We've got a customer that rents welding robots to fabrication shops, a few months at a time. They want a six-axis arc welding robot arm, complete on its own pedestal with wire spool, feeder and torch. We'd build 3000 a year. Renters aren't gentle: torches get driven into jigs, everything sits in grinding dust and spatter, and the next site expects it to weld on day one.

It needs 2010 mm of reach to the wrist centre and a 12 kg payload, centred up to 70 mm ahead of the tool face and 60 mm off its axis. Top speeds, foot to torch: 210, 210, 220, 435, 435 and 700°/s. It should turn a full 360° at the foot, and tip the torch 120° one way and 80° the other. The wire has to come back within 0.1 mm. With the wrist straight, the arm must go 700 mm deep through a 300 mm square opening. Welding is 350 A at 60 % duty. If it runs past its range at full speed, only small spares may need changing. It mustn't drop when power fails, and must remember its position through a month unplugged. A fitter should be able to re-zero it or change a belt on site.

Keep it under 450 kg for one lift, on a floor plate within 600 mm square. The arm also has to bolt to pads customers already have, four M16 on a 335 mm square. Tools fit a 62 mm pilot with eight M4 on a 56 mm circle. Spools are 15 kg, ISO 544 S300. The existing cabinet gives 200 V and about 2 kW, through 24B and 10B rectangular connectors. We're a normal robot builder: machining, grinding, sheet metal, welding, printing and assembly in house, with foundries, forges, moulders, extruders and gear cutters outside.

---

## What full stretch asks

Reach is 150 + 760 + √(1082² + 200²) = 2010 mm. The payload then hangs 170 mm ahead of the wrist centre. I allow 48 kg for the lower arm, 36 kg for the elbow with feeder, and 17 kg for forearm and wrist.

- Shoulder: 9.81 × (12×2.03 + 17×1.55 + 36×0.85 + 48×0.40) = 990 N m.
- Elbow: 9.81 × (12×1.27 + 17×0.79 + 36×0.09) = 310 N m.
- Turn: about 165 kg m² stretched out, so ½ × 165 × 3.67² = 1100 J at top speed.

## Choices that shape the arm

| Question | Taken | Rejected | Why |
|---|---|---|---|
| Torch cable, 26 mm | Along the roll axis and through the tool flange | Beside the forearm | A loop of three diameters' radius reaches 98 + 91 = 189 mm from the axis; the opening allows 150 |
| Lower arm | One-sided, on the right | Two plates | The left plate must pass outside the shoulder motor's tail, at 165 mm, toward the spool |
| Wrist motors | In the fork's root, with belts | At the elbow, with nested tubes | Two bearings round the 50.4 mm guide tube need about 95 mm; the forearm is 81 wide inside |
| Spool | On the turret | At the elbow | 15.8 × 9.81 × 0.76 = 118 N m, half the shoulder's spare torque |
| Turn stop | A dog that swings ±31° | Fixed lug | Lug and stop take their own width out of the 360° |

The feeder stays behind the elbow, which keeps the torch cable short.

## Six drives

| Axis | At rest, N m | Rated / peak, N m | Motor × ratio, N m | rpm at top speed |
|---|---|---|---|---|
| Turn | – | 800 / 2250 | 8.3 × 121 = 1004 | 4235 |
| Shoulder | 990 | 1225 / 3060 | 12.7 × 121 = 1537 | 4235 |
| Elbow | 310 | 410 / 1030 | 4.8 × 121 = 581 | 4437 |
| Roll | 23 | 43 / 92 | 1.27 × 80 = 102 | 5800 |
| Bend | 23 | 24 / 51 | 0.48 × 80 = 38 | 5800 |
| Twist | 7 | 10 / 22 | 0.32 × 48 = 15 | 5600 |

The main axes use bought cycloidal reducers, rated 1225 and 412 N m, whose own bearings carry the links. Their motors have a 0.55 N m/A winding, which gives back 0.55/√3 × 465 rad/s = 148 V of the 200. Every motor has a brake and an absolute encoder.

Roll and bend use strain wave reducers behind belts. A crossed roller bearing, 80 × 120 × 16, carries the forearm: under 200 N m of tilt at rest, against 2060 allowed. At the bend joint a 6811 ball bearing supports the side opposite the reducer.

Twist runs through a 6:1 gearhead, a 20:40 belt, mitre gears and 18:72 spur gears. I expect 3 to 5 minutes of arc of play. The nozzle is 63 mm off the axis, so that is about 0.05 mm either way at the wire.

## Running past the range

Cast lugs, 32 × 40 mm, in renewable polyurethane rings stop the three main axes. Shoulder peak torque puts 3060 / 0.152 = 20 kN on a lug. A blow at top speed may reach 240 kN, which is 190 MPa of shear. That rules out grey iron, so base, turret and lower arm are ductile iron. But √3 × 190 = 330 MPa is above the 250 and 320 at which grades 400-15 and 500-7 yield, so a stronger grade or larger lugs must be settled before release. Rings and dog are the spares.

## Lines through moving joints

One harness runs unbroken from the connector plate to two plugs at the elbow. It goes through a rotary cable chain in the base, a free loop past the shoulder, and under a guard on the lower arm. The 95 mm² welding cable and the gas hose run beside it. In the forearm a tube with a flat top keeps the torch cable and its dirt off the wrist motors' leads.

## Pieces at 3000 a year

| Pieces | Material and process | What that asks |
|---|---|---|
| Pedestal | S235 plate and square tube, welded | Top faced from 15.88 to 14.5 mm after welding |
| Base, turret, lower arm | Ductile iron, sand cast | 1.5° draft, cored rooms; 9 mm arm wall |
| Elbow housing, fork | A356, sand cast | Cores for the rooms; light beyond the elbow |
| Forearm tube, wrist body | A356, gravity die cast | 6 mm tube wall round one sand core |
| Elbow and fork covers | A380, die cast | 2.5 mm walls, 4 mm rims |
| Forearm covers, brackets, plates, hoods, shim | 5052, S235 or DC01, laser-cut, some bent | Bend radius 1.5 × thickness |
| Gear cover | 6061, milled | Two set-ups, and a jig for the zero hole |
| Shafts, hubs, bushes, pulleys, spindle | 42CrMo4, C45, 6061, turned | Related seats in one chucking |
| Guide tube, torch clamp | 6063 extrusion, sawn | One constant section |
| Torch mount, spool nut | Phenolic, acetal, turned | The mount insulates the arm |
| Gaskets; grommets, bushes, cleats | NBR, die-cut; moulded | Cover gaskets squeezed from 1 to 0.8 mm |
| Stop rings | TPU, injection moulded | Stretched over the lugs |
| Battery board | FR4, etched | Four 3.2 mm screw holes |

Motors, reducers, bearings, seals, belts, mitres, pinion, connectors, feeder and torch are bought.

## Building and servicing

Base and turret are joined on the bench and set on the anchored pedestal. Shoulder drive, lower arm, elbow and forearm tube follow. The wrist is built into the fork, which then joins the tube. Guide tube, covers, feeder, spool and torch come last.

Each axis has two reamed 4 mm holes that take one plain pin at zero. Slots tension the wrist belts, and a shim the roll belt. To change the roll belt, the torch cable and one screw come out, the guide tube moves 110 mm forward, the motor bracket comes off and the wrist plug is parted.

## Against the brief

| Target | Verdict |
|---|---|
| Reach 2010 mm | Met |
| Payload 12 kg | Met on rated torque at rest for every axis but bend. Bend is to be tested, as only 1 N m is left for flexing the torch cable; if that takes more, the reducer must grow |
| Top speeds | Met in short moves, one axis at a time. Full bend speed adds 72.5 × 12 = 870 rpm to the twist motor, which stops at 6000, so the controller then holds twist to 640°/s: 5120 + 870 = 5990 rpm |
| Full turn; tip 120° and 80° | Met: 360°; 135° and 90° |
| Return within 0.1 mm | To be tested: twist play alone may take 0.05 mm either way, and the other axes' share is still to be added up |
| 300 mm opening, 700 mm deep | Met: fork 196 mm wide, under 250 across corners; 860 mm from tool face to elbow |
| 350 A at 60 % | Met on the torch's and cable's ratings; heating to be tested |
| Only small spares after a runaway | Missed at the wrist, whose three axes have no stops, so a runaway can tear their leads. Before release, all three need cushioned fixed stops just past their ranges, which the model lacks. Twist turns 340° to leave room for its own, as 420° would be 60° more than a full turn. Still to be worked out are the stops' places, with only 2 mm between the wrist and each prong of the fork, their cushions, and the strength of the aluminium that carries them. What the blow does to the wrist's reducers and gears is then to be tested. Main axes open until the lugs' iron and size are settled and the elbow's aluminium rib that meets the lug is worked out; then to be tested |
| Holds without power | To be tested: six brakes, of which the shoulder's must hold 990 / 121 = 8.2 N m |
| A month unplugged | To be tested: 0.3 mA × 720 h = 0.22 Ah |
| Re-zeroing and belts on site | Met by the pins and belt steps above |
| Dust and spatter | To be tested |
| Torch driven into a jig | To be tested: a shock sensor behind the torch signals the stop |
| Welding on day one | Not shown: set-up is to be timed, with the curing of the pedestal's resin anchors |
| Under 450 kg | Met: 380 kg estimated |
| Floor plate within 600 mm | Met: 500 mm |
| Pads, tool face, spool, connectors | Met: four M16 on 335 mm; 62 mm pilot, eight M4 on 56 mm; 24B and 10B housings; the spindle has room for an S300 spool's full 300 mm. The cabinet's pin layout has to be asked of the buyer |
| 200 V, about 2 kW | Voltage met; average draw to be tested on a welding cycle, as lifting at full stretch and top speed takes 990 × 3.67 = 3.6 kW for a moment |
| 3000 a year | Processes suit it; not costed |

Weak spots:

- The torch cable has length enough for a radius of three diameters (78 mm), but its own stiffness draws it to an estimated 67 mm at 135° of bend. It is a wearing part, and stays open: its maker must rate it for that radius, or its bow must be guided wider.
- The castings' cut edges need filing by hand before coating.

design.py (build123d, millimetres) builds the pieces and their assembly, and ends with product, the parts list, where each made piece names the folder of its shop programs. Part 1 of 6:

FILE: design.py
"""Six-axis hollow-wrist arc welding robot of 2010 mm reach, on its pedestal, with spool, feeder and torch.

Each link has its own frame: X forward, Y to the robot's left, Z up, the origin on the joint that carries it.
"""
import math
from collections import namedtuple
from functools import cache

from build123d import *


# ---------------------------------------------------------------- axes
PEDESTAL_H = 450
SHOULDER = (150, 505)  # forward of axis 1, above the mounting face
LOWER_ARM, ELBOW_RISE, FOREARM, WRIST = 760, 200, 1082, 100
POSE = {"turn": -52, "shoulder": 25, "elbow": 3, "roll": 36, "bend": -46, "twist": 0}
RANGE = {"turn": (-180, 180), "shoulder": (-105, 155), "elbow": (-86, 160), "roll": (-150, 150), "bend": (-135, 90), "twist": (-170, 170)}

# ---------------------------------------------------------------- shop standards
PITCH = {3: 0.5, 4: 0.7, 5: 0.8, 6: 1, 8: 1.25, 10: 1.5, 12: 1.75, 16: 2}
CLEAR = {3: 3.4, 4: 4.5, 5: 5.5, 6: 6.6, 8: 9, 10: 11, 12: 13.5, 16: 18}
HEAD = {3: (5.5, 2.5), 4: (7, 3), 5: (8.5, 4), 6: (10, 5), 8: (13, 6), 10: (16, 8), 12: (18, 10), 16: (24, 14)}  # ISO 4762: head, key
# Keys by shaft: width, and height above the shaft. DIN 6885, but for 8, which is as servomotors are sold.
KEYS = {8: (3, 1.2), 10: (3, 1.2), 14: (5, 2), 16: (5, 2), 22: (6, 2.5)}
DRAFT = math.tan(math.radians(1.5))
LEAD = 0.5  # lead-in chamfer of seats and shaft ends
EDGE_BREAK = 0.5  # chamfer round plates that are too large to tumble; the castings' cut edges and a bent plate's leg are filed as much before coating
PLAY, LARGE_PLAY, KEY_PLAY = 0.04, 0.12, 0.2  # off a pilot's diameter, and over a key
GRIP, RUBBER_GRIP = 0.02, 0.3  # interference of a pressed bearing ring, and of a seal or grommet
CORD, GROOVE_W, GROOVE_DEPTH = 2, 3.175, 1.55  # O-rings in face grooves
NIP = 0.2  # left open under a bearing's cap, so that its screws clamp the ring
ZERO_PIN = 4  # each axis has two reamed holes, one on each of its links, that take one plain pin of this size at the axis's zero, for homing

# ---------------------------------------------------------------- bought drives
Motor = namedtuple("Motor", "side flange length brake encoder pilot pcd screw shaft shaft_length")
TURN_MOTOR = Motor(130, 14, 190, 36, 44, 110, 145, 8, 22, 45)
SHOULDER_MOTOR = TURN_MOTOR._replace(length=200)
ELBOW_MOTOR = Motor(100, 10, 165, 32, 38, 80, 115, 6, 16, 36)
ROLL_MOTOR = Motor(60, 7, 128, 30, 26, 50, 70, 4, 14, 24)
BEND_MOTOR = Motor(40, 7, 132, 30, 24, 30, 46, 4, 8, 18)
TWIST_MOTOR = BEND_MOTOR._replace(length=120)
GEARHEAD_LENGTH, GEARHEAD_RATIO = 32, 6
# The main motors look into their reducers' grease, and are ordered with an oil seal, DIN 3760: by shaft, its outside and width; and how far it is sunk behind the face
MOTOR_SEALS, MOTOR_SEAL_SUNK = {22: (35, 7), 16: (30, 7)}, 2

# Cycloidal reducers; lengths run from the case flange's seat toward the output, but room and motor run the other way, toward the motor.
Cycloid = namedtuple("Cycloid", "flange flange_t pilot front pcd screws screw carrier face out_pcd out_screw web room motor race crank sun")
BIG = Cycloid(222, 24, 186, 50, 204, 16, 10, 160, 56, 128, 12, 22, 25, 45, 12, 40, 22)
SMALL = Cycloid(159, 20, 130, 42, 145, 12, 6, 114, 47, 86, 10, 18, 18, 36, 10, 28, 17)
MAIN_RATIO, RING_PINS, CASE_PILOT, ECCENTRIC = 121, 40, 8, 1
CRANK_ANGLES = (0, 120, 240)
CARRIER_ANGLES = [crank + a for crank in CRANK_ANGLES for a in (38, 60, 82)]
TURN_SEAT, SHOULDER_SEAT, ELBOW_SEAT = 195, -80, -46
CUP_FLANGE, MOTOR_RIB = 12, 10

# ---------------------------------------------------------------- stops of axes 1 to 3: cast lugs in polyurethane rings, met just beyond the range
# A blow at top speed crushes the ring and dents the dog, and both are renewed after it. Every link that carries a lug is of ductile iron, so that the lug doesn't snap.
STOP_SIZE, STOP_T, STOP_HALF, STOP_ROOT, STOP_GRIP, OVERRUN = (32, 40), 14, 24, 14, 1.6, 2
SHOULDER_STOP_R, SHOULDER_STOP_Y, ARM_STRIKER, ARM_STRIKER_Y = 152, -90, (130, 178), -91
ELBOW_STOP_R, ELBOW_STOP_Y, ELBOW_STOP_ANGLE = 116, -80, 200
STRIKER, STRIKER_Z = [(192, -13, 4), (205, 0, 17), (192, 13, 4)], 149
DOG_X, DOG_LENGTH, DOG_HALF, DOG_T, DOG_SWING, DOG_REST = -273, 74, 12, 12.7, 31, 49
DOG_SHOULDER, DOG_PLAY = 16, 1  # length of the pivot's shoulder; end play, which leaves the thickest plate free

# ---------------------------------------------------------------- pedestal and base
FOOT_SIDE, FOOT_T, ANCHOR_SPAN, ANCHOR_H = 500, 19.05, 430, 45
COLUMN_SIDE, COLUMN_WALL, COLUMN_R = 292.1, 7.938, 16
TOP_SIDE, TOP_STOCK, TOP_T = 400, 15.88, 14.5
BASE_SIDE, BASE_FOOT, BASE_BOLT_SEAT, BASE_SPAN, BASE_R, BASE_H = 375, 22, 19, 335, 185, 160
TROUGH, DRAIN_D = (112, 170, 16), 6  # inner and outer radius, floor
BOX_END, BOX_HALF, BOX_H = -290, 138, 146  # connector box
PANEL_Z, PANEL_SIZE, PANEL_WINDOW, PANEL_T, GASKET_T = 78, (270, 134), (240, 104), 4.76, 1.5
GREASE_WAY, GREASE_WAY_X = (42, 124), (-102, -45)  # y and z, and the ends, of the turn reducer's grease inlet
BASE_EARTH, LUG_T, BASE_DOWEL, BASE_DOWEL_X, TURN_ZERO, CHAIN_FOOT = (-42, 124), 1.2, 12, 130, (-238, 0), 4
CHAIN_D, CHAIN_R, CHAIN_LIFT, CHAIN_ENDS, CHAIN_RUNS = 44, 140, 27, (215, 200), 200  # cable chain: angles of its ends on base and turret, and of both runs together

# ---------------------------------------------------------------- turret
SKIRT_R, SKIRT_Z, TUB_R, TUB_TOP, TUB_WALL, TUB_FLAT = 228, 164, 190, 295, 13, 140
DECK_T, DECK_FALL = 18, 45  # the deck's thickness, and its fall toward the arm's side at 300 from the axis
TUB_LEAN = [(190, 0), (265, 1), (305, 11), (350, 31), (420, 64), (480, 86), (540, 90)]  # height, forward shift of the wall
WELL = (-85, -72, 232)  # back, right side and floor of the motor well
WEB_Y, RING_R, RING_Y, MARK_Y, SHOULDER_ZERO = -88, 125, (-102, -45), (-88, -66), (-32, 136)
HOOD_AT, HOOD_SEAT, DECK_SLOT, SHELF_ANGLE, WEB_RIB_X = (-140, 12), (-186, -150, -48, 72), (-167, -112, -8, 64), 36, 112
CHANNEL, CLEAT_LENGTH, CLEAT_PIP = (58, 36), 22, 8  # inside of hood and guard, and the rubber cleats in their ends
CLEAT_HOLES = {"welding current": (-18, 18), "gas hose": (-4.5, 6), "arm power": (7.5, 15), "arm signal": (21.5, 10)}  # place across the channel, diameter
GROMMET_HOLES = {"shoulder encoder": (-17, 6), "shoulder power and brake": (-6, 12), "turn encoder": (5, 6), "turn power and brake": (15, 10)}
GROMMET_LENGTH, GROMMET_COLLAR, GROMMET_WALL = 28, (44, 16), 5  # the rubber block in the hood's left end

# ---------------------------------------------------------------- lower arm
ARM_PARTING, ARM_WALL = -120, 9
# Height, half width, outer and inner face, outer and inner corner radius
ARM_ROWS = [(30, 114, -176, -108, 24, 10), (100, 93, -180, -107, 26, 10), (170, 77, -182, -107, 26, 10), (260, 69, -182, -107, 24, 10),
            (400, 66, -176, -103, 22, 12), (520, 66, -166, -96, 22, 14), (620, 68, -152, -86, 18, 14), (690, 73, -140, -79, 13, 12),
            (745, 76, -134, -76, 11, 10)]
ARM_OPENINGS, ARM_USER_HOLES = [(290, 70), (447, 60)], [(26, 385), (52, 392), (48, 283)]
ARM_CORE_HOLES = [(185, 44), (585, 44)]  # on the outer face
ELBOW_HUB_R, HUB_BACKS, ZERO_PAD = 88, (-184, -138), (-50, -10, 582, 626)
ELBOW_ZERO, ZERO_EAR_Y = (-78, -72), (-124, -81)
GUARD_Y, GUARD_Z, GUARD_SPAN, ARM_EARTH = -184, (235, 515), 84, (42, 212)

# ---------------------------------------------------------------- elbow housing and roll drive
NECK = [(0, 0, 100), (262, 152, 38), (150, 170, 25), (85, 128, -40), (-62, 68, 20)]
NECK_Y, ZERO_LUG_Y, FEEDER_PAD = (-64, 30), (-62, 22), 86
BARREL_R, BARREL_X, NOSE_R, NOSE_X = 75, (108, 311), 48, 64
JUNCTION, JUNCTION_Y, JUNCTION_DEPTH = (86, 290, 122, 268), -140, 45
GLANDS, HARNESS_ENTRY, BARREL_BOSSES, BOSS_H = [(166, 68), (116, 32)], (-100, 168), (165, 237), 8
# Screws that blank the user's threads: on the neck's left face, on its back (x, z) and on the barrel's rear
NECK_BOLTS, BACK_BOLTS, REAR_BOLTS = [(184, 50), (188, 86), (132, 84), (-72, 42), (-83, 0)], [(-98, 0), (-87, 44)], [(42, ELBOW_RISE + z) for z in (-42, 42)]
ELBOW_PLUG, WRIST_PLUG, POWER_ENTRY, SIGNAL_ENTRY = (-120, 162), (-76, 170), (-11, 1), (-7, -13)
CLIP_AT, CLIP_Z, CLIP_T, CLIP_LEADS = (33, 6), 89, 2, {"power and brake": (12, 9), "encoder": (21, 6)}  # the elbow motor's leads on the neck: place from the screw, diameter
GLAND_HOLE, ENTRY_HOLE, ENTRY_SPAN, ENTRY_FLANGE = 28, 50, 66, 6
STOP_ARC, ROLL_PORTS, ROLL_PORT_Y, ROLL_ZERO = (92, 134, -76.5, -58), [(290, 174), (290, 212)], 77, 80
Wave = namedtuple("Wave", "ratio cup flange flange_t body pcd screws screw output face out_pcd")  # strain wave reducers
ROLL_GEAR, ROLL_SEAT, ROLL_BORE, ROLL_TAIL, ROLL_HUB_PCD = Wave(50, 81, 113, 10, 90, 102, 8, 5, 78, 17, 68), 276, 55, 24, 65
ROLL_SPIGOT, ROLL_INPUT_RACE, ROLL_RACES = 59, (60, 75, 7), (-15, 0)
ROLL_RACE, ROLL_SHOULDER, ROLL_FACE, CAP_D, CAP_PCD, CAP_T = (80, 120, 16), 92, 318, 142, 131, 4.76  # the crossed roller bearing that carries the forearm
ROLL_RACE_X = BARREL_X[1] - ROLL_RACE[2]
SLEEVE_D, SLEEVE_BORE, SLEEVE_X, SLEEVE_WINDOW = 54, 50.8, (168, 332), (188, 234, 24)
TAIL_X, TAIL_RACE_X = (62, 90), 84
SLEEVE_SCREW_X, SLEEVE_SCREW_SEAT, SLEEVE_SCREW_SUNK, TIE_X, WRIST_LEAD_D = 327, 63, 2.6, 178, 7
ROLL_MOTOR_X, ROLL_MOTOR_RISE, SHIM_T = 230, 22, 1.52

# ---------------------------------------------------------------- forearm
TUBE_X, TUBE_R, TUBE_FACE, TUBE_WALL, TUBE_SPIGOT, TUBE_FLANGE = (320, 690), 68, 47.5, 6, 90, 14
TUBE_ROWS = [(326, -62, 49, 24), (400, -56, 49, 16), (490, -49, 49, 7), (600, -49, 49, 7), (682, -49, 49, 7)]  # x, belly, back, belly radius
TUBE_COVER, TUBE_COVER_T = (338, 656, 43), 2.28
FORK = [(720, -23, 12), (900, -635, -600), (FOREARM, 0, 50), (830, -224, 300), (726, 58, 18)]
FORK_FACE, FORK_GAP, FORK_ROOM = 78, [(880, 0, 53), (975, 0, 63), (1140, 0, 63), (975, 0, 63)], (717, 819, -27, 69)
FORK_WEB, BELT_ROOM = 6, [(832, -16, 7), (1026, -22, 7), (1026, 39, 7), (900, 51, 7), (832, 53, 7)]
COVER_H, COVER_WALL, COVER_RIM = 19, 2.5, 4
COVER_GASKET, COVER_LIFT = 1, 0.8  # free and squeezed
DUCT_D, DUCT_FLAT, DUCT_WALL, DUCT_FLOOR, DUCT_END, DUCT_MOUTH, DUCT_LIP = 50.4, 16.8, 1.5, 4.5, 832, 56, 3  # the torch cable's guide tube
PLATE_SEAT, PLATE_T, WRIST_MOTOR_Z, PULLEY_Y = 75, 3.04, 46, 80
BELT_PITCH, BELT_W, PULLEY_W, PULLEY_RIM, TOOTH_DEPTH = 5, 9, 13.5, 2, 2.1  # HTD 5M
BELTS = {"roll": (30, 48, 400), "bend": (20, 20, 685), "twist": (20, 40, 835)}  # teeth at the motor and at the joint, length

# ---------------------------------------------------------------- wrist
BEND_GEAR, BEND_SEAT, BEND_RACES = Wave(80, 51, 82, 5, 70, 76, 8, 3, 64, 24, 54), 71, (-6, 11)
BEND_ANGLES, TRUNNION_ANGLES, TRUNNION_PCD, TRUNNION_PILOT = (45, 90, 135, 225, 270, 315), (70, 125, 180, 235, 290), 46, 38
EAR_R, EAR_FACE, EAR_GAP, EAR_SEAT, DRIVER_WAY = 42, 61, (-25, 30), 33, 4.5
HEAD_X, HEAD_HALF, HEAD_R, GEAR_COVER_T = (38, 62), 72, 48, 10
HEAD_POCKETS = [(-48, 22, 16, 33), (50, 14, 16, 40)]  # y, z, diameter, floor
SPUR_MODULE, SPUR_TEETH, SPUR_X, BACKLASH, PINION_BORE = 1, (18, 72), (50, 60), 0.02, 10  # the backlash is each gear's share
COUNTER_Y = -SPUR_MODULE * sum(SPUR_TEETH) / 2
MITRE_MODULE, MITRE_TEETH, MITRE_FACE, MITRE_BACK, MITRE_FLAT = 1.5, 20, 7, 19.5, 3.2
MITRE_ROOM, MITRE_FLOOR, TIP_FLOOR = (8.5, 20, -17, 17, 5.6), COUNTER_Y + 16.5, COUNTER_Y + 10
SHAFT_D, PIVOT_END_D, PIN_D, PIN_LENGTH = 8, 10, 3, 12
JOURNAL_D, TIP_D = 8.006, 6.006  # ground to k6
PINION_SEAT_D, PINION_LEAD = PINION_BORE + 0.03, 0.3  # ground to IT6, as the pinion's chamfered H7 bore drives by this fit alone
RACE_686, RACE_688, RACE_698, RACE_6811, FLANGE_RACE = (6, 13, 5), (8, 16, 5), (8, 19, 6), (55, 72, 9), (65, 85, 10)
COUNTER_RACE, MESH_SHIM, WAVE_GAP, PIVOT_SEAL = 22.5, 0.5, 1, (12, 18, 3)
PASSAGE, TOOL_PILOT, TOOL_PCD = 50, 62, 56  # tool face: 8 x M4 and a 4 H7 dowel hole on PCD 56, pilot 62
RACE_X, FLANGE_SHOULDER, HOUSING_D, HOUSING_PCD, HOUSING_END, NUT_END = (70, 80), 69, 106, 97, 90, 94
SUPPORT_Y, BEND_ZERO, TWIST_ZERO_X = -68, (44, 36), 66

# ---------------------------------------------------------------- welding equipment
MOUNT_LENGTH, MOUNT_BORE, SENSOR_FLANGE, SENSOR_BORE, INSERT_LENGTH = 20, 44, 8, 32, 10
CLAMP_X, CLAMP_SIZE, CLAMP_TURN, SHANK_D, SHANK_FLATS = (75, 118), (70, 30), 20, 40, 36
TORCH_BACK, TORCH_CABLE_D, CABLE_END, POWER_THREAD, POWER_NOSE, POWER_RING = sum(CLAMP_X) / 2, 26, 70, (16, 110), (13, 120), 11.5
TORCH_BODY_END, NECK_STRAIGHT, NECK_R, NECK_ANGLE, NECK_TAIL, NOZZLE_LENGTH = 245, 20, 90, 25, 55, 75
SPOOL_AT, SPOOL_D, SPOOL_W, SPOOL_BORE, SPOOL_Y, SPOOL_BRACKET_T = (-66, 412), 270, 103, 50.5, 205, 6.35  # hub as ISO 544 S300: bore 50.5 to 53, 100 to 103 wide
GUIDE_AT, GUIDE_ANGLE, GUIDE_OUT = (-300, 484), 50, 50
FEEDER_BRACKET_T, INSULATOR_H, FEEDER_PLATE_T, INLET_X = 6.35, 15, 6.35, -222
FEEDER_Z = FEEDER_PAD + FEEDER_BRACKET_T + INSULATOR_H + FEEDER_PLATE_T
FEED_ROLLS, FEED_LEVERS, FEED_FACE, FEED_TOP, FEED_STUD = [(-50, 188), (-114, 188)], [(-18, -12.5), (-136, -12.5)], 30, 228, 12
FEED_FOOT, FEED_MOTOR, FEED_BACK, FEED_FLANGE, FEED_OUTLET = 140, (-74, 212), -20, -44, -6
BOARD_SIZE, BOARD_T, BOARD_AT, SPACER_H, BATTERY_AT = (64, 36), 1.6, (0, 32), 6, (82, 36)
POWER_AT, POWER_SPAN, SIGNAL_AT, SIGNAL_SPAN = (-48, -22), 130, (72, -22), 83  # sockets 24B and 10B
WELD_SOCKET_AT, WELD_THREAD, WELD_FLAT, GAS_AT, GREASE_AT, EARTH_AT = (-58, 29), 24, 11, (-100, 29), (82, 10), (24, 5)


# ================================================================ places and outlines
def spot(up, level, u=0, v=0):
    """The point at this level along an axis; u and v are the other two coordinates, in the order X, Y, Z."""
    return Vector({"X": (level, u, v), "Y": (u, level, v), "Z": (u, v, level)}[up[-1]])


def sign(up):
    return -1 if up[0] == "-" else 1


def seat(up, level, u=0, v=0):
    """The place on that point whose Z looks along up."""
    return Location(Plane(spot(up, level, u, v), spot(up, 0, 1, 0), spot(up, sign(up))))


def polar(r, angle, centre=(0, 0)):
    return (centre[0] + r * math.cos(math.radians(angle)), centre[1] + r * math.sin(math.radians(angle)))


def bolt_circle(pcd, angles, centre=(0, 0)):
    """Points at the given angles, or so many evenly spaced, half a step off the first axis."""
    if isinstance(angles, int):
        angles = [(k + 0.5) * 360 / angles for k in range(angles)]
    return [polar(pcd / 2, a, centre) for a in angles]


def corners(w, h, centre=(0, 0)):
    return [(centre[0] + a * w / 2, centre[1] + b * h / 2) for a, b in ((-1, -1), (1, -1), (1, 1), (-1, 1))]


def disc(d, centre=(0, 0)):
    return [(*centre, d / 2)]


def oblong(u0, u1, v0, v1, r):
    return [(u0 + r, v0 + r, r), (u1 - r, v0 + r, r), (u1 - r, v1 - r, r), (u0 + r, v1 - r, r)]


def panel(w, h, r, centre=(0, 0)):
    return [(*p, r) for p in corners(w - 2 * r, h - 2 * r, centre)]


def slot(point, d, travel, angle=0):
    return [(*polar(side * travel / 2, angle, point), d / 2) for side in (-1, 1)]


def arcs(outline, grow=0):
    """An outline is a counter-clockwise chain of circles (u, v, radius) joined by tangents; a negative radius is a hollow.
    Gives start, middle and end of each arc, with its centre and radius."""
    normals = []
    for (u0, v0, r0), (u1, v1, r1) in zip(outline, outline[1:] + outline[:1]):
        normals.append(math.degrees(math.atan2(v1 - v0, u1 - u0) - math.acos((r0 - r1) / math.hypot(u1 - u0, v1 - v0))))
    chain = []
    for k, (u, v, r) in enumerate(outline):
        turn = (normals[k] - normals[k - 1]) % 360 - (360 if r < 0 else 0)
        chain.append((*(polar(r + grow, normals[k - 1] + f * turn, (u, v)) for f in (0, 0.5, 1)), (u, v), r + grow))
    return chain


def contour(axis, level, outline, grow=0):
    if len(outline) == 1:
        u, v, r = outline[0]
        return Wire.make_circle(r + grow, Plane(seat(axis, level, u, v)))
    chain = [[spot(axis, level, *p) for p in arc[:3]] for arc in arcs(outline, grow)]
    edges = []
    for arc, following in zip(chain, chain[1:] + chain[:1]):
        edges += [Edge.make_three_point_arc(*arc), Edge.make_line(arc[2], following[0])]
    return Wire(edges)


def rounded_face(points):
    """A face in XY through points (x, y) or (x, y, corner radius)."""
    face = Face(Wire.make_polygon([p[:2] for p in points]))
    for x, y, r in (p for p in points if len(p) > 2):
        face = face.fillet_2d(r, [face.vertices().sort_by_distance((x, y, 0))[0]])
    return face


# ================================================================ bodies
def prism(axis, outline, start, end, grow=0):
    return Solid.extrude(Face(contour(axis, start, outline, grow)), spot(axis, end - start))


def rod(axis, d, start, end, centre=(0, 0)):
    return prism(axis, disc(d, centre), start, end)


def block(x0, x1, y0, y1, z0, z1):
    return Solid.make_box(x1 - x0, y1 - y0, z1 - z0, Plane((x0, y0, z0)))


def key_top(d):
    return d / 2 + KEYS[d][1]


def shaft_key(d, start, end, play=0):
    """The key on the +X side of a shaft along Z; with play, its way in the hub."""
    return block(0, key_top(d) + play, -KEYS[d][0] / 2, KEYS[d][0] / 2, start, end)


def hexagon(af, start, end):
    points = [(*p, start) for p in bolt_circle(af / math.cos(math.pi / 6), range(0, 360, 60))]
    return Solid.extrude(Face(Wire.make_polygon(points)), (0, 0, end - start))


def drafted(axis, outline, parting, *ends, edge=0, grow=0, slope=DRAFT):
    """The outline at the parting, drawn in by the draft toward each end, where its edge is rounded."""
    levels = sorted((parting, *ends))
    solid = Solid.make_loft([contour(axis, h, outline, grow - slope * abs(h - parting)) for h in levels], ruled=True)
    height = lambda e, t: (e @ t).dot(spot(axis, 1))
    rims = [e for e in solid.edges() if any(abs(height(e, 0) - h) + abs(height(e, 0.5) - h) < 1e-4 for h in ends)]
    return solid.fillet(edge, rims) if edge else solid


def revolved(axis, profile, centre=(0, 0)):
    """A body of revolution from points (radius, level) or (radius, level, corner radius)."""
    return Solid.revolve(Plane.XZ * rounded_face(profile), 360, Axis.Z).moved(seat(axis, 0, *centre))


def even(rows, count=16):
    """Rows at even steps, on curves that pass through the given ones without overshoot."""
    rates = [[(v - u) / (b[0] - a[0]) for u, v in zip(a, b)] for a, b in zip(rows, rows[1:])]
    slopes = [rates[0], *([2 * p * q / (p + q) if p * q > 0 else 0 for p, q in zip(a, b)] for a, b in zip(rates, rates[1:])), rates[-1]]
    out = []
    for i in range(count):
        x = rows[0][0] + (rows[-1][0] - rows[0][0]) * i / (count - 1)
        k = max(j for j in range(len(rows) - 1) if rows[j][0] <= x)
        h = rows[k + 1][0] - rows[k][0]
        t = (x - rows[k][0]) / h
        out.append([(1 + 2 * t) * (1 - t) ** 2 * a + t * (1 - t) ** 2 * h * p + t * t * (3 - 2 * t) * b + t * t * (t - 1) * h * q
                    for a, b, p, q in zip(rows[k], rows[k + 1], slopes[k], slopes[k + 1])])
    return out


# ================================================================ machined features
# up is the side that the tool comes from. cored: the diameter that is open already; island: a spigot left standing.
Pocket = namedtuple("Pocket", "name up floor depth outline cored fit island", defaults=(0, False, 0))
Holes = namedtuple("Holes", "name up level points d depth tap thread ream", defaults=(0, 0, False))
Groove = namedtuple("Groove", "name up level centre d")
LeadIn = namedtuple("LeadIn", "name up level centre d")
BackFace = namedtuple("BackFace", "name up level centre d depth through")
PinSlot = namedtuple("PinSlot", "name up floor depth outline")
EdgeBreak = namedtuple("EdgeBreak", "name up level outline until", defaults=(1000,))  # until: the x where it stops short of a bend


def tapped(name, up, level, points, m, thread, depth=0):
    return Holes(name, up, level, points, round(m - PITCH[m] + 0.01, 1), depth or thread + 2 * PITCH[m], m, thread)


def tapped_through(name, up, level, points, m, wall):
    return tapped(name, up, level, points, m, wall + 2 * PITCH[m])


def clearance(name, up, level, points, m, wall):
    return Holes(name, up, level, points, CLEAR[m], wall + 0.5)


def counterbores(up, floor, depth, points, d):
    return [Pocket("counterbore", up, floor, depth, disc(d, p)) for p in points]


def removed(cut):
    """The solids that a machined feature takes away."""
    out = sign(cut.up)
    if isinstance(cut, Holes):
        r, tap = cut.d / 2, cut.tap / 2
        mouth = [(tap, 0.5), (tap, -cut.thread), (r, -cut.thread)] if tap else [(r, 0.5)]
        hole = revolved("Z", [(0, 0.5), *mouth, (r, -cut.depth), (0, -cut.depth - r * math.tan(math.radians(20)))])
        return [hole.moved(seat(cut.up, cut.level, *p)) for p in cut.points]
    if isinstance(cut, Groove):
        inner, outer, floor = (cut.d - GROOVE_W) / 2, (cut.d + GROOVE_W) / 2, cut.level - out * GROOVE_DEPTH
        return [revolved(cut.up[1], [(inner, floor), (outer, floor), (outer, cut.level + out), (inner, cut.level + out)], cut.centre)]
    if isinstance(cut, LeadIn):
        r = cut.d / 2
        return [revolved("Z", [(0, -2), (r + LEAD - 2, -2), (r + LEAD + 1, 1), (0, 1)]).moved(seat(cut.up, cut.level, *cut.centre))]
    if isinstance(cut, BackFace):
        return [rod(cut.up[1], cut.d, cut.level, cut.level - out * cut.depth, cut.centre)]
    if isinstance(cut, EdgeBreak):
        span = (cut.level - out * 2 * EDGE_BREAK, cut.level + out * EDGE_BREAK)
        rim = prism("Z", cut.outline, *span, 2).cut(drafted("Z", cut.outline, *span, grow=EDGE_BREAK, slope=1))
        return [rim & block(-1000, cut.until, -1000, 1000, -1, 50)]
    if len(cut.outline) > 1:
        return [prism(cut.up[1], cut.outline, cut.floor, cut.floor + out * cut.depth)]
    u, v, r = cut.outline[0]
    mouth = [(r, cut.depth - LEAD), (r + LEAD, cut.depth)] if cut.fit and not cut.island else [(r, cut.depth)]
    return [revolved("Z", [(cut.island / 2, 0), (r, 0), *mouth, (cut.island / 2, cut.depth)]).moved(seat(cut.up, cut.floor, u, v))]


def machine(cuts):
    """Cuts the features from the part being built."""
    if cuts:
        add([solid for cut in cuts for solid in removed(cut)], mode=Mode.SUBTRACT)


def motor_ring(motor):
    return motor.pilot + 8


def carrier_ring(gear):
    return gear.carrier - 9


def case_ring(gear):
    return gear.pilot - 4


def grease_port(motor, centre):
    return (centre[0], centre[1] + motor.side * 0.58)


def motor_seat(gear, motor, axis, level, centre):
    """O-ring groove, screws and grease port round a main motor's pilot"""
    face, up = level + gear.motor, "+" + axis
    return [Groove("motor O-ring", up, face, centre, motor_ring(motor)),
            tapped("motor screws", up, face, bolt_circle(motor.pcd, 4, centre), motor.screw, 13),
            tapped("grease port", up, face, [grease_port(motor, centre)], 8, 11, gear.motor - gear.room + 3)]


def reducer_seat(gear, motor, level, centre, drilled):
    """Where a cycloidal reducer's case sits, with its motor behind it"""
    face, cored = level + gear.motor, gear.pilot - 26
    return [Pocket("case flange seat", "-Y", level, gear.flange_t, disc(gear.flange + 2, centre), cored),
            Pocket("grease room", "-Y", level + gear.room, gear.room, disc(gear.pilot - 14, centre), motor.pilot - 10),
            Pocket("case pilot", "-Y", level + CASE_PILOT + GROOVE_DEPTH, CASE_PILOT + GROOVE_DEPTH, disc(gear.pilot, centre), cored, True),
            Pocket("motor pilot", "-Y", face + 1, gear.motor - gear.room + 1, disc(motor.pilot, centre), motor.pilot - 10, True),
            tapped("case screws", "-Y", level, bolt_circle(gear.pcd, gear.screws, centre), gear.screw, 20, drilled),
            Pocket("motor seat", "+Y", face, 4, disc(motor.pcd + 22, centre), motor.pilot - 10),
            LeadIn("lead-in for the motor", "+Y", face, centre, motor.pilot),
            *motor_seat(gear, motor, "Y", level, centre)]


def carrier_seat(gear, axis, level, centre):
    """Where a cycloidal reducer's carrier is screwed on"""
    face, back = level - gear.face, level - gear.face - gear.web
    return [Pocket("screw seat", "-" + axis, back, 4, disc(gear.out_pcd + 24, centre)),
            Pocket("carrier pilot", "+" + axis, face, 4, disc(gear.carrier, centre), 0, True),
            Groove("carrier O-ring", "+" + axis, face, centre, carrier_ring(gear)),
            clearance("carrier screws", "+" + axis, face, bolt_circle(gear.out_pcd, CARRIER_ANGLES, centre), gear.out_screw, gear.web + 4)]


# ================================================================ sheet and turned pieces
# A sheet lies on z = 0. holes: (x, y, d); windows: outlines; bends: (x where it starts in the flat, angle), inner radius 1.5 t.
Sheet = namedtuple("Sheet", "t outline holes windows bends taps", defaults=((), (), (), ()))
K_FACTOR = 0.43


def bend_radius(t):
    return 1.5 * t


def bend_length(t):
    return math.pi / 2 * (bend_radius(t) + K_FACTOR * t)


def on_leg(t, start, height):
    """Where in the flat a point lies that stands so high on a leg bent up from x = start."""
    return start + bend_length(t) + height - bend_radius(t) - t


def holes_for(m, points):
    return [(*p, CLEAR[m]) for p in points]


def sheet_part(sheet):
    with BuildPart() as blank:
        with BuildSketch():
            add(Face(contour("Z", 0, sheet.outline)))
            for x, y, d in sheet.holes:
                with Locations((x, y)):
                    Circle(d / 2, mode=Mode.SUBTRACT)
            for window in sheet.windows:
                add(Face(contour("Z", 0, window)), mode=Mode.SUBTRACT)
        extrude(amount=sheet.t, dir=(0, 0, 1))
        machine(sheet.taps)
    strip = lambda x0, x1: blank.part & block(x0, x1, -1000, 1000, -1, 50)
    place, start = Location(), -1000
    with BuildPart() as piece:
        for x, angle in sheet.bends:
            leg = strip(start, x)
            hinge = (x, 0, sheet.t + bend_radius(sheet.t) if angle > 0 else -bend_radius(sheet.t))
            add(leg.moved(place))
            add(Solid.revolve(leg.faces().sort_by(Axis.X)[-1], abs(angle), Axis(hinge, (0, -angle, 0))).moved(place))
            start = x + bend_length(sheet.t)
            place = place * Pos(hinge) * Rot(0, -angle, 0) * Pos(-start, 0, -hinge[2])
        add(strip(start, 1000).moved(place))
    return piece.part


def hat(t, width, height, span, length, m, cleats, grommets=()):
    """A hat section over x = 0, so wide and high inside, with two screws in each brim, and in the crown a hole for each cleat and a window for each grommet."""
    r, zone = bend_radius(t), bend_length(t)
    first, wall, crown = -width / 2 - t - r, height - 2 * r - t, width - 2 * r
    starts = [first, first + zone + wall, first + 2 * zone + wall + crown, first + 3 * zone + 2 * wall + crown]
    far = starts[3] + zone + span / 2 + first
    screws = [(x, y) for x in (-span / 2, far) for y in (10 - length / 2, length / 2 - 10)]
    middle = (far - span / 2) / 2
    pips, windows = [(middle, y, CLEAT_PIP) for y in cleats], [panel(*GROMMET_COLLAR, 5, (middle, y)) for y in grommets]
    return Sheet(t, oblong(-span / 2 - 7, far + 7, -length / 2, length / 2, 3), holes_for(m, screws) + pips, windows, list(zip(starts, (90, -90, -90, 90))))


# A turned piece stands along Z. outside, inside: the first level, then (diameter, level where it ends) for each step.
Turned = namedtuple("Turned", "outside inside cuts", defaults=((), ()))


def turned_line(steps, inside=False):
    """Points (radius, level) along the steps, with a chamfer on each corner that stands out."""
    level, points, out = steps[0], [], -1 if inside else 1
    for k, (d, end) in enumerate(steps[1:], 1):
        drops = [out * (d - steps[j][0]) / 2 if 0 < j < len(steps) else 2 for j in (k - 1, k + 1)]
        a, b = (min(LEAD, (end - level) / 4) if drop >= 1 else 0 for drop in drops)
        points += [(d / 2 - out * a, level), (d / 2, level + a)] if a else [(d / 2, level)]
        points += [(d / 2, end - b), (d / 2 - out * b, end)] if b else [(d / 2, end)]
        level = end
    return points


def turned_part(piece):
    outside = turned_line(piece.outside)
    inside = turned_line(piece.inside, True) if piece.inside else [(0, outside[0][1]), (0, outside[-1][1])]
    with BuildPart() as part:
        with BuildSketch(Plane.XZ):
            Polygon(*outside, *inside[::-1], align=None)
        revolve(axis=Axis.Z)
        machine(piece.cuts)
    return part.part


# ================================================================ pedestal
BASE_BOLTS, ANCHORS = corners(BASE_SPAN, BASE_SPAN), corners(ANCHOR_SPAN, ANCHOR_SPAN)
FOOT_OUTLINE, TOP_OUTLINE = panel(FOOT_SIDE, FOOT_SIDE, 6), panel(TOP_SIDE, TOP_SIDE, 6)
FOOT_CUTS = [EdgeBreak("lower edge", "-Z", 0, FOOT_OUTLINE), EdgeBreak("upper edge", "+Z", FOOT_T, FOOT_OUTLINE)]
FOOT_JIG = [clearance("anchors", "+Z", FOOT_T, ANCHORS, 16, FOOT_T)]
PEDESTAL_FOOT = Sheet(FOOT_T, FOOT_OUTLINE, taps=FOOT_CUTS + FOOT_JIG)
BASE_DOWELS = [(side * BASE_DOWEL_X, -side * BASE_SPAN / 2) for side in (1, -1)]
TOP_SEAT = Pocket("seat for the base", "+Z", TOP_T, TOP_STOCK - TOP_T, panel(TOP_SIDE + 30, TOP_SIDE + 30, 35))
TOP_CUTS = [EdgeBreak("lower edge", "-Z", 0, TOP_OUTLINE), TOP_SEAT, EdgeBreak("upper edge", "+Z", TOP_T, TOP_OUTLINE),
            Holes("dowels", "+Z", TOP_T, BASE_DOWELS, BASE_DOWEL, 11, ream=True)]  # the upper side is cut after welding
TOP_JIG = [tapped_through("base bolts", "+Z", TOP_T, BASE_BOLTS, 16, TOP_T)]
PEDESTAL_TOP = Sheet(TOP_STOCK, TOP_OUTLINE, [(0, 0, 60)], taps=TOP_CUTS + TOP_JIG)


def make_pedestal_foot():
    return sheet_part(PEDESTAL_FOOT)


def make_pedestal_top():
    return sheet_part(PEDESTAL_TOP)


def make_pedestal_column():
    with BuildPart() as column:
        with BuildSketch():
            RectangleRounded(COLUMN_SIDE, COLUMN_SIDE, COLUMN_R)
            offset(amount=-COLUMN_WALL, mode=Mode.SUBTRACT)
        extrude(amount=PEDESTAL_H - FOOT_T - TOP_T)
    return column.part


# ================================================================ base
PANEL_SCREWS = [(u, v) for u in (-126, -42, 42, 126) for v in (-59, 59)]
TOWER_TOP = TURN_SEAT - BIG.face + 4
# A lug under the turret's skirt swings the dog against one stop or the other, so that axis 1 has more than a full turn. The blow goes across the dog, not through its pivot
DOG_Z, DOG_SUNK = BOX_H + 1, DOG_SHOULDER - DOG_T - DOG_PLAY
BASE_STOPS = [Pos(DOG_X, 0, BOX_H) * Rot(0, 0, side * DOG_SWING) * Pos(DOG_REST, side * (DOG_HALF + STOP_HALF)) * Rot(0, 0, 90) for side in (1, -1)]
LUG_OUTLINE, PAD_OUTLINE = panel(*STOP_SIZE, 5), panel(2 * STOP_HALF, 2 * STOP_HALF, 8)
CHAIN_SCREWS = [(-12, -22), (12, -22)]
CHAIN_BRACKETS = [Rot(0, 0, CHAIN_ENDS[0]) * Pos(CHAIN_R, 0, TROUGH[2]), Rot(0, 0, CHAIN_ENDS[1]) * seat("-Z", TURN_SEAT + CUP_FLANGE, CHAIN_R) * Rot(0, 0, 180)]


def in_plan(places, points):
    return [tuple((at * Pos(*p)).position)[:2] for at in places for p in points]


BASE_CUTS = [
    Pocket("mounting face", "-Z", 0, 4, oblong(BOX_END - 50, 230, -230, 230, 35)),
    Holes("dowels", "-Z", 0, BASE_DOWELS, BASE_DOWEL, 15.5, ream=True),
    Pocket("tower top", "+Z", TOWER_TOP, 4, disc(2 * TROUGH[0] + 10)),
    *carrier_seat(BIG, "Z", TURN_SEAT, (0, 0)),
    Holes("grease way", "+Z", TURN_SEAT - BIG.face, [(GREASE_WAY_X[1], GREASE_WAY[0])], 9, TURN_SEAT - BIG.face - GREASE_WAY[1] + 1),
    *counterbores("+Z", BASE_BOLT_SEAT, 4, BASE_BOLTS, 34),
    Pocket("seat for the dog", "+Z", DOG_Z, 4, disc(2 * DOG_HALF + 6, (DOG_X, 0))),
    Pocket("shoulder of the dog's pivot", "+Z", DOG_Z - DOG_SUNK, DOG_SUNK, disc(12, (DOG_X, 0))),
    tapped_through("dog's pivot", "+Z", DOG_Z - DOG_SUNK, [(DOG_X, 0)], 10, 15),
    Holes("zero hole of axis 1", "+Z", BOX_H, [TURN_ZERO], ZERO_PIN, 8, ream=True),
]
BASE_JIG = [clearance("base bolts", "+Z", BASE_FOOT, BASE_BOLTS, 16, BASE_FOOT + 3)]
TROUGH_JIG = [tapped("grease inlet", "-X", GREASE_WAY_X[0], [GREASE_WAY], 8, 11, GREASE_WAY_X[1] - GREASE_WAY_X[0]), tapped("earth", "-X", GREASE_WAY_X[0], [BASE_EARTH], 5, 8.5),
              tapped("chain bracket", "+Z", TROUGH[2], in_plan(CHAIN_BRACKETS[:1], CHAIN_SCREWS), 5, 10),
              Holes("drain", "-Y", -BASE_SIDE / 2, [(0, TROUGH[2] + 1)], DRAIN_D, 30)]
BOX_CUTS = [
    Pocket("connector face", "-X", BOX_END, 7, oblong(-175, 175, -20, 170, 35)),
    tapped("connector plate", "-X", BOX_END, [(u, PANEL_Z + v) for u, v in PANEL_SCREWS], 5, 11),
]


def box_plan(end, half):
    """The connector box narrows toward the tub, and so leaves room for a spanner at the rear bolts."""
    side = [(end + 12, 12 - half, 12), (-250, 12 - half, 12), (-132, 46 - half, 12)]
    return side + [(x, -y, r) for x, y, r in side[::-1]]


def stop_lug(place):
    """The lug, on a seat for its ring."""
    return [solid.moved(place) for solid in (drafted("Z", PAD_OUTLINE, -STOP_ROOT, 0), drafted("Z", LUG_OUTLINE, 0, STOP_T, edge=1))]


@cache
def base_skin():
    with BuildPart() as skin:
        add(drafted("Z", panel(BASE_SIDE, BASE_SIDE, 14), -3, BASE_FOOT, edge=2))
        add(revolved("Z", [(0, 0), (BASE_R, 0), (BASE_R - 3, BASE_H, 3), (0, BASE_H)]))
        add(drafted("Z", box_plan(BOX_END - 6, BOX_HALF + 4), -3, BOX_H, edge=4))
        add(drafted("Z", disc(2 * DOG_HALF + 2, (DOG_X, 0)), BOX_H - 1, DOG_Z + 3))
        for place in BASE_STOPS:
            add(stop_lug(place))
    return skin.part


@cache
def base_rooms():
    """The cable trough with the connector box, and the hollow under the tower"""
    inner, outer, floor = TROUGH
    with BuildPart() as trough:
        add(revolved("Z", [(0, TOWER_TOP + 3), (inner - 8, TOWER_TOP + 3), (inner, floor, 8), (outer, floor, 8), (outer - 4, BASE_H + 30), (0, BASE_H + 30)]))
        add(prism("X", panel(*PANEL_WINDOW, 10, (0, PANEL_Z)), BOX_END - 30, -135) & prism("Z", box_plan(BOX_END - 50, PANEL_WINDOW[0] / 2 + 2), 0, BOX_H))
        add([drafted("X", disc(22, p), -80, GREASE_WAY_X[0], edge=2) for p in (GREASE_WAY, BASE_EARTH)], mode=Mode.SUBTRACT)
    roof = TURN_SEAT - BIG.face - BIG.web - 3
    return [trough.part, revolved("Z", [(0, -30), (94, -30), (96, -3), (88, roof, 6), (0, roof)])]


def make_base():
    with BuildPart() as base:
        add(base_skin())
        add(base_rooms(), mode=Mode.SUBTRACT)
        machine(BASE_JIG + BASE_CUTS)
        machine(BOX_CUTS + TROUGH_JIG)
    return base.part


SOCKETS = [(POWER_SPAN, POWER_AT), (SIGNAL_SPAN, SIGNAL_AT)]
SOCKET_SCREWS = [p for span, at in SOCKETS for p in corners(span, 32, at)]
BOARD_HOLES = corners(BOARD_SIZE[0] - 8, BOARD_SIZE[1] - 8)
SPACERS = [(BOARD_AT[0] + u, BOARD_AT[1] + v) for u, v in BOARD_HOLES]
BATTERY_SCREWS = [(BATTERY_AT[0] + u, BATTERY_AT[1]) for u in (-32, 32)]
WELD_HOLE = [(WELD_SOCKET_AT[0] + u, WELD_SOCKET_AT[1] + v, r) for u, v, r in ((0, 0, WELD_THREAD / 2 + 0.2), (WELD_FLAT - 0.3, -4.8, 0.5), (WELD_FLAT - 0.3, 4.8, 0.5))]  # its flat keys the socket
CONNECTOR_PLATE = Sheet(PANEL_T, panel(*PANEL_SIZE, 6), [*holes_for(5, PANEL_SCREWS), (*GAS_AT, 12.5), (*GREASE_AT, 12.5)], [*(panel(span - 11, 35, 3, at) for span, at in SOCKETS), WELD_HOLE],
                        taps=[tapped_through("sockets", "+Z", PANEL_T, SOCKET_SCREWS, 4, PANEL_T), tapped_through("earth", "+Z", PANEL_T, [EARTH_AT], 5, PANEL_T),
                              tapped_through("board and battery", "+Z", PANEL_T, SPACERS + BATTERY_SCREWS, 3, PANEL_T)])
CONNECTOR_GASKET = Sheet(GASKET_T, panel(*PANEL_SIZE, 6), holes_for(5, PANEL_SCREWS), [panel(*PANEL_WINDOW, 10)])
STOP_DOG = Sheet(DOG_T, [(0, 0, DOG_HALF), (DOG_LENGTH, 0, DOG_HALF)], taps=[Holes("pivot", "+Z", DOG_T, [(0, 0)], 12, DOG_T + 1, ream=True)])


def make_stop_pad():
    """Polyurethane of 55 Shore D, stretched over its lug"""
    with BuildPart() as pad:
        add(drafted("Z", PAD_OUTLINE, 0, STOP_T))
        add(drafted("Z", LUG_OUTLINE, 0, STOP_T, grow=-STOP_GRIP / 2), mode=Mode.SUBTRACT)
    return pad.part


def make_stop_dog():
    return sheet_part(STOP_DOG)


def make_connector_plate():
    return sheet_part(CONNECTOR_PLATE)


def make_connector_gasket():
    return sheet_part(CONNECTOR_GASKET)


def make_battery_board():
    with BuildPart() as board:
        with BuildSketch():
            Rectangle(*BOARD_SIZE)
            with Locations(*BOARD_HOLES):
                Circle(1.6, mode=Mode.SUBTRACT)
        extrude(amount=BOARD_T)
    return board.part


# ================================================================ turret
SPOOL_BOLTS = corners(90, 34, (58, 262))
HOOD_SPAN, HOOD_LENGTH = 74, 114
HOOD_SCREWS = corners(HOOD_SPAN, HOOD_LENGTH - 20, HOOD_AT)
HOOD_CLEAT, HOOD_GROMMET = HOOD_AT[1] + 10 - HOOD_LENGTH / 2, HOOD_AT[1] + (HOOD_LENGTH - GROMMET_LENGTH) / 2
CUP_SEAT = TURN_SEAT + CUP_FLANGE
SHOULDER_PORT = ("+Y", SHOULDER_SEAT + BIG.motor, [polar(75, 10, SHOULDER)])
TURRET_STOPS = [Pos(SHOULDER[0], 0, SHOULDER[1]) * Rot(0, end + side * OVERRUN, 0) * seat("-Y", SHOULDER_STOP_Y, side * (STOP_SIZE[0] / 2 + STOP_HALF), SHOULDER_STOP_R)
                for end, side in zip(RANGE["shoulder"], (-1, 1))]

TURRET_CUTS = [  # seats and threads
    Pocket("cup seat", "-Z", CUP_SEAT, 6, disc(BIG.flange + 10), BIG.flange - 30),
    Pocket("chain bracket pad", "-Z", CUP_SEAT, 4, oblong(-166, -106, -60, 2, 10)),
    tapped("chain bracket", "-Z", CUP_SEAT, in_plan(CHAIN_BRACKETS[1:], CHAIN_SCREWS), 5, 10),
    Holes("zero hole of axis 1", "-Z", SKIRT_Z, [TURN_ZERO], ZERO_PIN, 18, ream=True),
    Pocket("cup pilot", "-Z", TURN_SEAT + BIG.motor + 2, BIG.motor + 2 - CUP_FLANGE, disc(BIG.pilot), 130, True),
    tapped("case screws", "-Z", CUP_SEAT, bolt_circle(BIG.pcd, BIG.screws), 10, 22, 28),
    *reducer_seat(BIG, SHOULDER_MOTOR, SHOULDER_SEAT, SHOULDER, 37),
    tapped("second grease port", *SHOULDER_PORT, 8, 11, BIG.motor - BIG.room + 3),
    Holes("zero hole of axis 2", "-Y", MARK_Y[0], [(SHOULDER[0] + SHOULDER_ZERO[0], SHOULDER[1] + SHOULDER_ZERO[1])], ZERO_PIN, MARK_Y[1] - MARK_Y[0] + 0.6, ream=True),
    Pocket("spool bracket pad", "+Y", TUB_FLAT, 5, oblong(-150, 165, 222, 330, 10)),
    tapped_through("spool bracket", "+Y", TUB_FLAT, SPOOL_BOLTS, 10, 14),
]
TURRET_JIG = [tapped_through("hood", "+Z", TUB_TOP, HOOD_SCREWS, 4, TUB_WALL), Holes("cleat", "+Z", TUB_TOP, [(HOOD_AT[0], HOOD_CLEAT)], CLEAT_PIP, 3),
              tapped("user holes", "+Z", 184, bolt_circle(428, (-65, -35, 35, 65)), 6, 12)]


def leaning_wall(r, start=0):
    return Solid.make_loft([contour("Z", z + start, disc(2 * r, (shift, 0))).rotate(Axis((shift, 0, 0), (0, 0, 1)), 180) for z, shift in even(TUB_LEAN, 12)])


@cache
def turret_skin():
    x, z = SHOULDER
    with BuildPart() as skin:
        add(leaning_wall(TUB_R))
        # The front wall sweeps down from the shoulder ring to the tub's left corner.
        sweep = [(TUB_FLAT - 6, TUB_TOP), (300, TUB_TOP), (300, 600), (RING_Y[1] - 5, 600), (-30, 475, 150)]
        extrude(Plane.YZ * rounded_face(sweep), 400, both=True, mode=Mode.SUBTRACT)
        arm_side = [(WEB_Y, 600), (-300, 600), (-300, TUB_TOP - DECK_FALL), (WEB_Y, TUB_TOP, 14)]
        extrude(Plane.YZ * rounded_face(arm_side), 400, both=True, mode=Mode.SUBTRACT)
        flank = [(-300, TUB_TOP), (WELL[0] + 5, TUB_TOP, 25), (60, 600), (-300, 600)]
        extrude(Plane.XZ * rounded_face(flank), 400, both=True, mode=Mode.SUBTRACT)
        add(block(-300, 300, TUB_FLAT + 3, 300, SKIRT_Z, 400), mode=Mode.SUBTRACT)
        add(revolved("Z", [(0, SKIRT_Z), (SKIRT_R, SKIRT_Z), (SKIRT_R - 1, 181, 7), (203, 185, 5), (201, 203, 7), (0, 206)]))
        ring = [(0, RING_Y[0]), (RING_R, RING_Y[0], 3), (RING_R, RING_Y[1], 6), (88, RING_Y[1], 3), (82, SHOULDER_SEAT + BIG.motor + 3), (0, SHOULDER_SEAT + BIG.motor + 3)]
        add(revolved("Y", ring, SHOULDER))
        # Shelf for the shipping bracket, on a gusset
        shelf, root = (oblong(TUB_R - 8, TUB_R + out, -half, half, 3) for out, half in ((24, 21), (4, 5)))
        add(Solid.make_loft([contour("Z", z, outline) for z, outline in ((198, root), (TUB_TOP - 10, shelf), (TUB_TOP + 2, shelf))], ruled=True).rotate(Axis.Z, SHELF_ANGLE))
        # Zero-mark lugs on the skirt and the ring
        add(drafted("Z", oblong(TURN_ZERO[0] - 8, 12 - SKIRT_R, -14, 14, 5), SKIRT_Z, 180, edge=2))
        add(prism("Y", oblong(x - 42, x + 8, z + 114, z + 142, 5), *MARK_Y))
        add(prism("Y", [(*polar(122, 62, SHOULDER), 11), (*polar(130, 62, SHOULDER), 10)], MARK_Y[0], -62))
        # The striker of axis 1, the stops of axis 2 and the hood's seat
        add(drafted("Z", STRIKER, SKIRT_Z, STRIKER_Z, edge=1))
        for place in TURRET_STOPS:
            add(stop_lug(place))
        add(prism("Z", oblong(*HOOD_SEAT, 6), TUB_LEAN[0][0], TUB_TOP))
    return skin.part


@cache
def turret_rooms():
    """The motor well, the shoulder bore, and the cable room under the deck."""
    back, right, floor = WELL
    with BuildPart() as well:
        add(leaning_wall(TUB_R - TUB_WALL, 2))
        bounds = prism("Z", oblong(back, 400, right, TUB_FLAT - 14, 14), floor, 520)
        add(bounds.fillet(5, bounds.edges().group_by(Axis.Z)[0]), mode=Mode.INTERSECT)
        add(rod("Y", 2 * RING_R + 2, -120, RING_Y[1] - 7, SHOULDER), mode=Mode.SUBTRACT)
        add(rod("Y", 2 * RING_R - 12, -120, RING_Y[1], SHOULDER), mode=Mode.SUBTRACT)
        add(rod("Y", 184, -120, SHOULDER_SEAT + BIG.motor + 3.5, SHOULDER), mode=Mode.SUBTRACT)
        add(prism("Z", oblong(WEB_RIB_X - 5, WEB_RIB_X + 5, right - 10, right + 16, 4), floor - 1, 420), mode=Mode.SUBTRACT)  # rib under the shoulder ring
    y = SHOULDER_SEAT
    bore = revolved("Y", [(0, y - 30), (108, y - 30), (108, y - 3), (82, y - 3), (82, y + BIG.room - 3), (51, y + BIG.room - 3), (51, y + 55), (0, y + 55)], SHOULDER)
    ceiling = TUB_TOP - DECK_T
    with BuildPart() as under:
        # The ceiling follows the deck, so that the wall is even
        add(rod("Z", 2 * (TUB_R - TUB_WALL), 150, TUB_TOP))
        roof = [(-300, 0), (300, 0), (300, ceiling), (WEB_Y, ceiling, 60), (-300, ceiling - DECK_FALL)]
        extrude(Plane.YZ * rounded_face(roof), 400, both=True, mode=Mode.INTERSECT)
        fillet(under.faces().filter_by(GeomType.CYLINDER).sort_by(SortBy.AREA)[-1].edges().filter_by_position(Axis.Z, floor, TUB_TOP), 8)
        add(revolved("Z", [(0, 140), (128, 140), (128, 244, 8), (97, 254, 8), (97, TUB_TOP), (0, TUB_TOP)]), mode=Mode.SUBTRACT)
        add(block(back - TUB_WALL, 300, right - TUB_WALL, 300, floor - TUB_WALL, 400), mode=Mode.SUBTRACT)
        add(block(-300, 300, TUB_FLAT - 14, 300, 190, 400), mode=Mode.SUBTRACT)
        add(revolved("Z", [(0, 125), (180, 125), (183, SKIRT_Z), (129, SKIRT_Z), (129, CUP_SEAT - 3), (89, CUP_SEAT - 3), (89, floor + 6), (0, floor + 6)]))
        add(prism("Z", oblong(*DECK_SLOT, 10), CUP_SEAT - 6, TUB_TOP + 5))
        add(prism("X", oblong(-46, -12, CUP_SEAT - 3, CUP_SEAT + 15, 2), -TUB_R, -115), mode=Mode.SUBTRACT)  # bridge for the chain bracket
    return [well.part, bore, under.part]


def make_turret():
    with BuildPart() as turret:
        add(turret_skin())
        for room in turret_rooms():
            add(room, mode=Mode.SUBTRACT)
        machine(TURRET_CUTS + TURRET_JIG)
    return turret.part


MOTOR_CUP = Turned((0, (BIG.flange, CUP_FLANGE), (BIG.pilot - LARGE_PLAY, BIG.motor)), (0, (BIG.pilot, CASE_PILOT + GROOVE_DEPTH), (BIG.pilot - 22, BIG.room), (TURN_MOTOR.pilot, BIG.motor)),
                   [*motor_seat(BIG, TURN_MOTOR, "Z", 0, (0, 0)), clearance("case screws", "+Z", CUP_FLANGE, bolt_circle(BIG.pcd, BIG.screws), 10, CUP_FLANGE)])
# The hood covers the deck's whole slot. Its brims lie on sealant; a cleat shuts one end and the grommet the other
TURRET_HOOD = hat(1.52, *CHANNEL, HOOD_SPAN, HOOD_LENGTH, 4, [HOOD_CLEAT - HOOD_AT[1]], [HOOD_GROMMET - HOOD_AT[1]])


def make_motor_cup():
    return turned_part(MOTOR_CUP)


def make_turret_hood():
    return sheet_part(TURRET_HOOD)


def cleat_grooves():
    return [rod("Y", d - RUBBER_GRIP, -CLEAT_LENGTH, CLEAT_LENGTH, (x, 0)) for x, d in CLEAT_HOLES.values()]


@cache
def make_cable_cleat():
    """One half, with its joint on z = 0. The channel's screws squeeze two of them on the lines"""
    width, height = CHANNEL[0], CHANNEL[1] / 2 + RUBBER_GRIP
    with BuildPart() as cleat:
        add(drafted("Z", panel(width, CLEAT_LENGTH, 3.5), 0, height, edge=2.5, slope=0.01))
        add(rod("Z", CLEAT_PIP - 0.2, height, height + 1.5))
        add(cleat_grooves(), mode=Mode.SUBTRACT)
    return cleat.part


def grommet_rooms():
    ceiling = CHANNEL[1] - GROMMET_WALL - 2
    return [drafted("Z", panel(CHANNEL[0], GROMMET_LENGTH, 2 * GROMMET_WALL), 0, ceiling, edge=2, grow=-GROMMET_WALL, slope=0.01),
            *(rod("Z", d - RUBBER_GRIP, 0, CHANNEL[1] + 3, (x, 0)) for x, d in GROMMET_HOLES.values())]


def make_hood_grommet():
    """The hood squeezes it onto the deck, and its window squeezes the collar round the four motor leads. A knife slit to each hole is left off"""
    height = CHANNEL[1] + RUBBER_GRIP
    with BuildPart() as grommet:
        add(drafted("Z", panel(CHANNEL[0], GROMMET_LENGTH, 3.5), 0, height, edge=2.5, grow=RUBBER_GRIP, slope=0.008))
        add(prism("Z", panel(*GROMMET_COLLAR, 5), height, CHANNEL[1] + 3, RUBBER_GRIP))
        add(grommet_rooms(), mode=Mode.SUBTRACT)
    return grommet.part


# ================================================================ lower arm
ARM_HUBS = [(BIG, SHOULDER_SEAT, (0, 0), RING_R, HUB_BACKS[0]), (SMALL, ELBOW_SEAT, (0, LOWER_ARM), ELBOW_HUB_R, HUB_BACKS[1])]
GUARD_SCREWS = [(x, z) for x in (-GUARD_SPAN / 2, GUARD_SPAN / 2) for z in GUARD_Z]
ARM_STOP = Pos(0, 0, LOWER_ARM) * Rot(0, ELBOW_STOP_ANGLE, 0) * seat("+Y", ELBOW_STOP_Y, 0, ELBOW_STOP_R)
ZERO_EAR = (ELBOW_ZERO[0], LOWER_ARM + ELBOW_ZERO[1])


def hub_cuts(gear, level, centre, r):
    rim = level - gear.flange_t - 2
    return [Pocket("hub rim", "+Y", rim, 4, disc(2 * r + 4, centre), gear.pilot - 10),
            Pocket("room for screw heads", "+Y", rim - gear.screw - 1, gear.screw + 1, disc(gear.flange + 2, centre), gear.pilot - 10),
            Pocket("room for the case", "+Y", level - gear.face + 4, gear.face - 4 - gear.flange_t, disc(gear.pilot + 5, centre), gear.carrier + 12),
            *carrier_seat(gear, "Y", level, centre),
            tapped_through("grease vent", "-Y", level - gear.face - gear.web, [centre], 8, gear.web)]
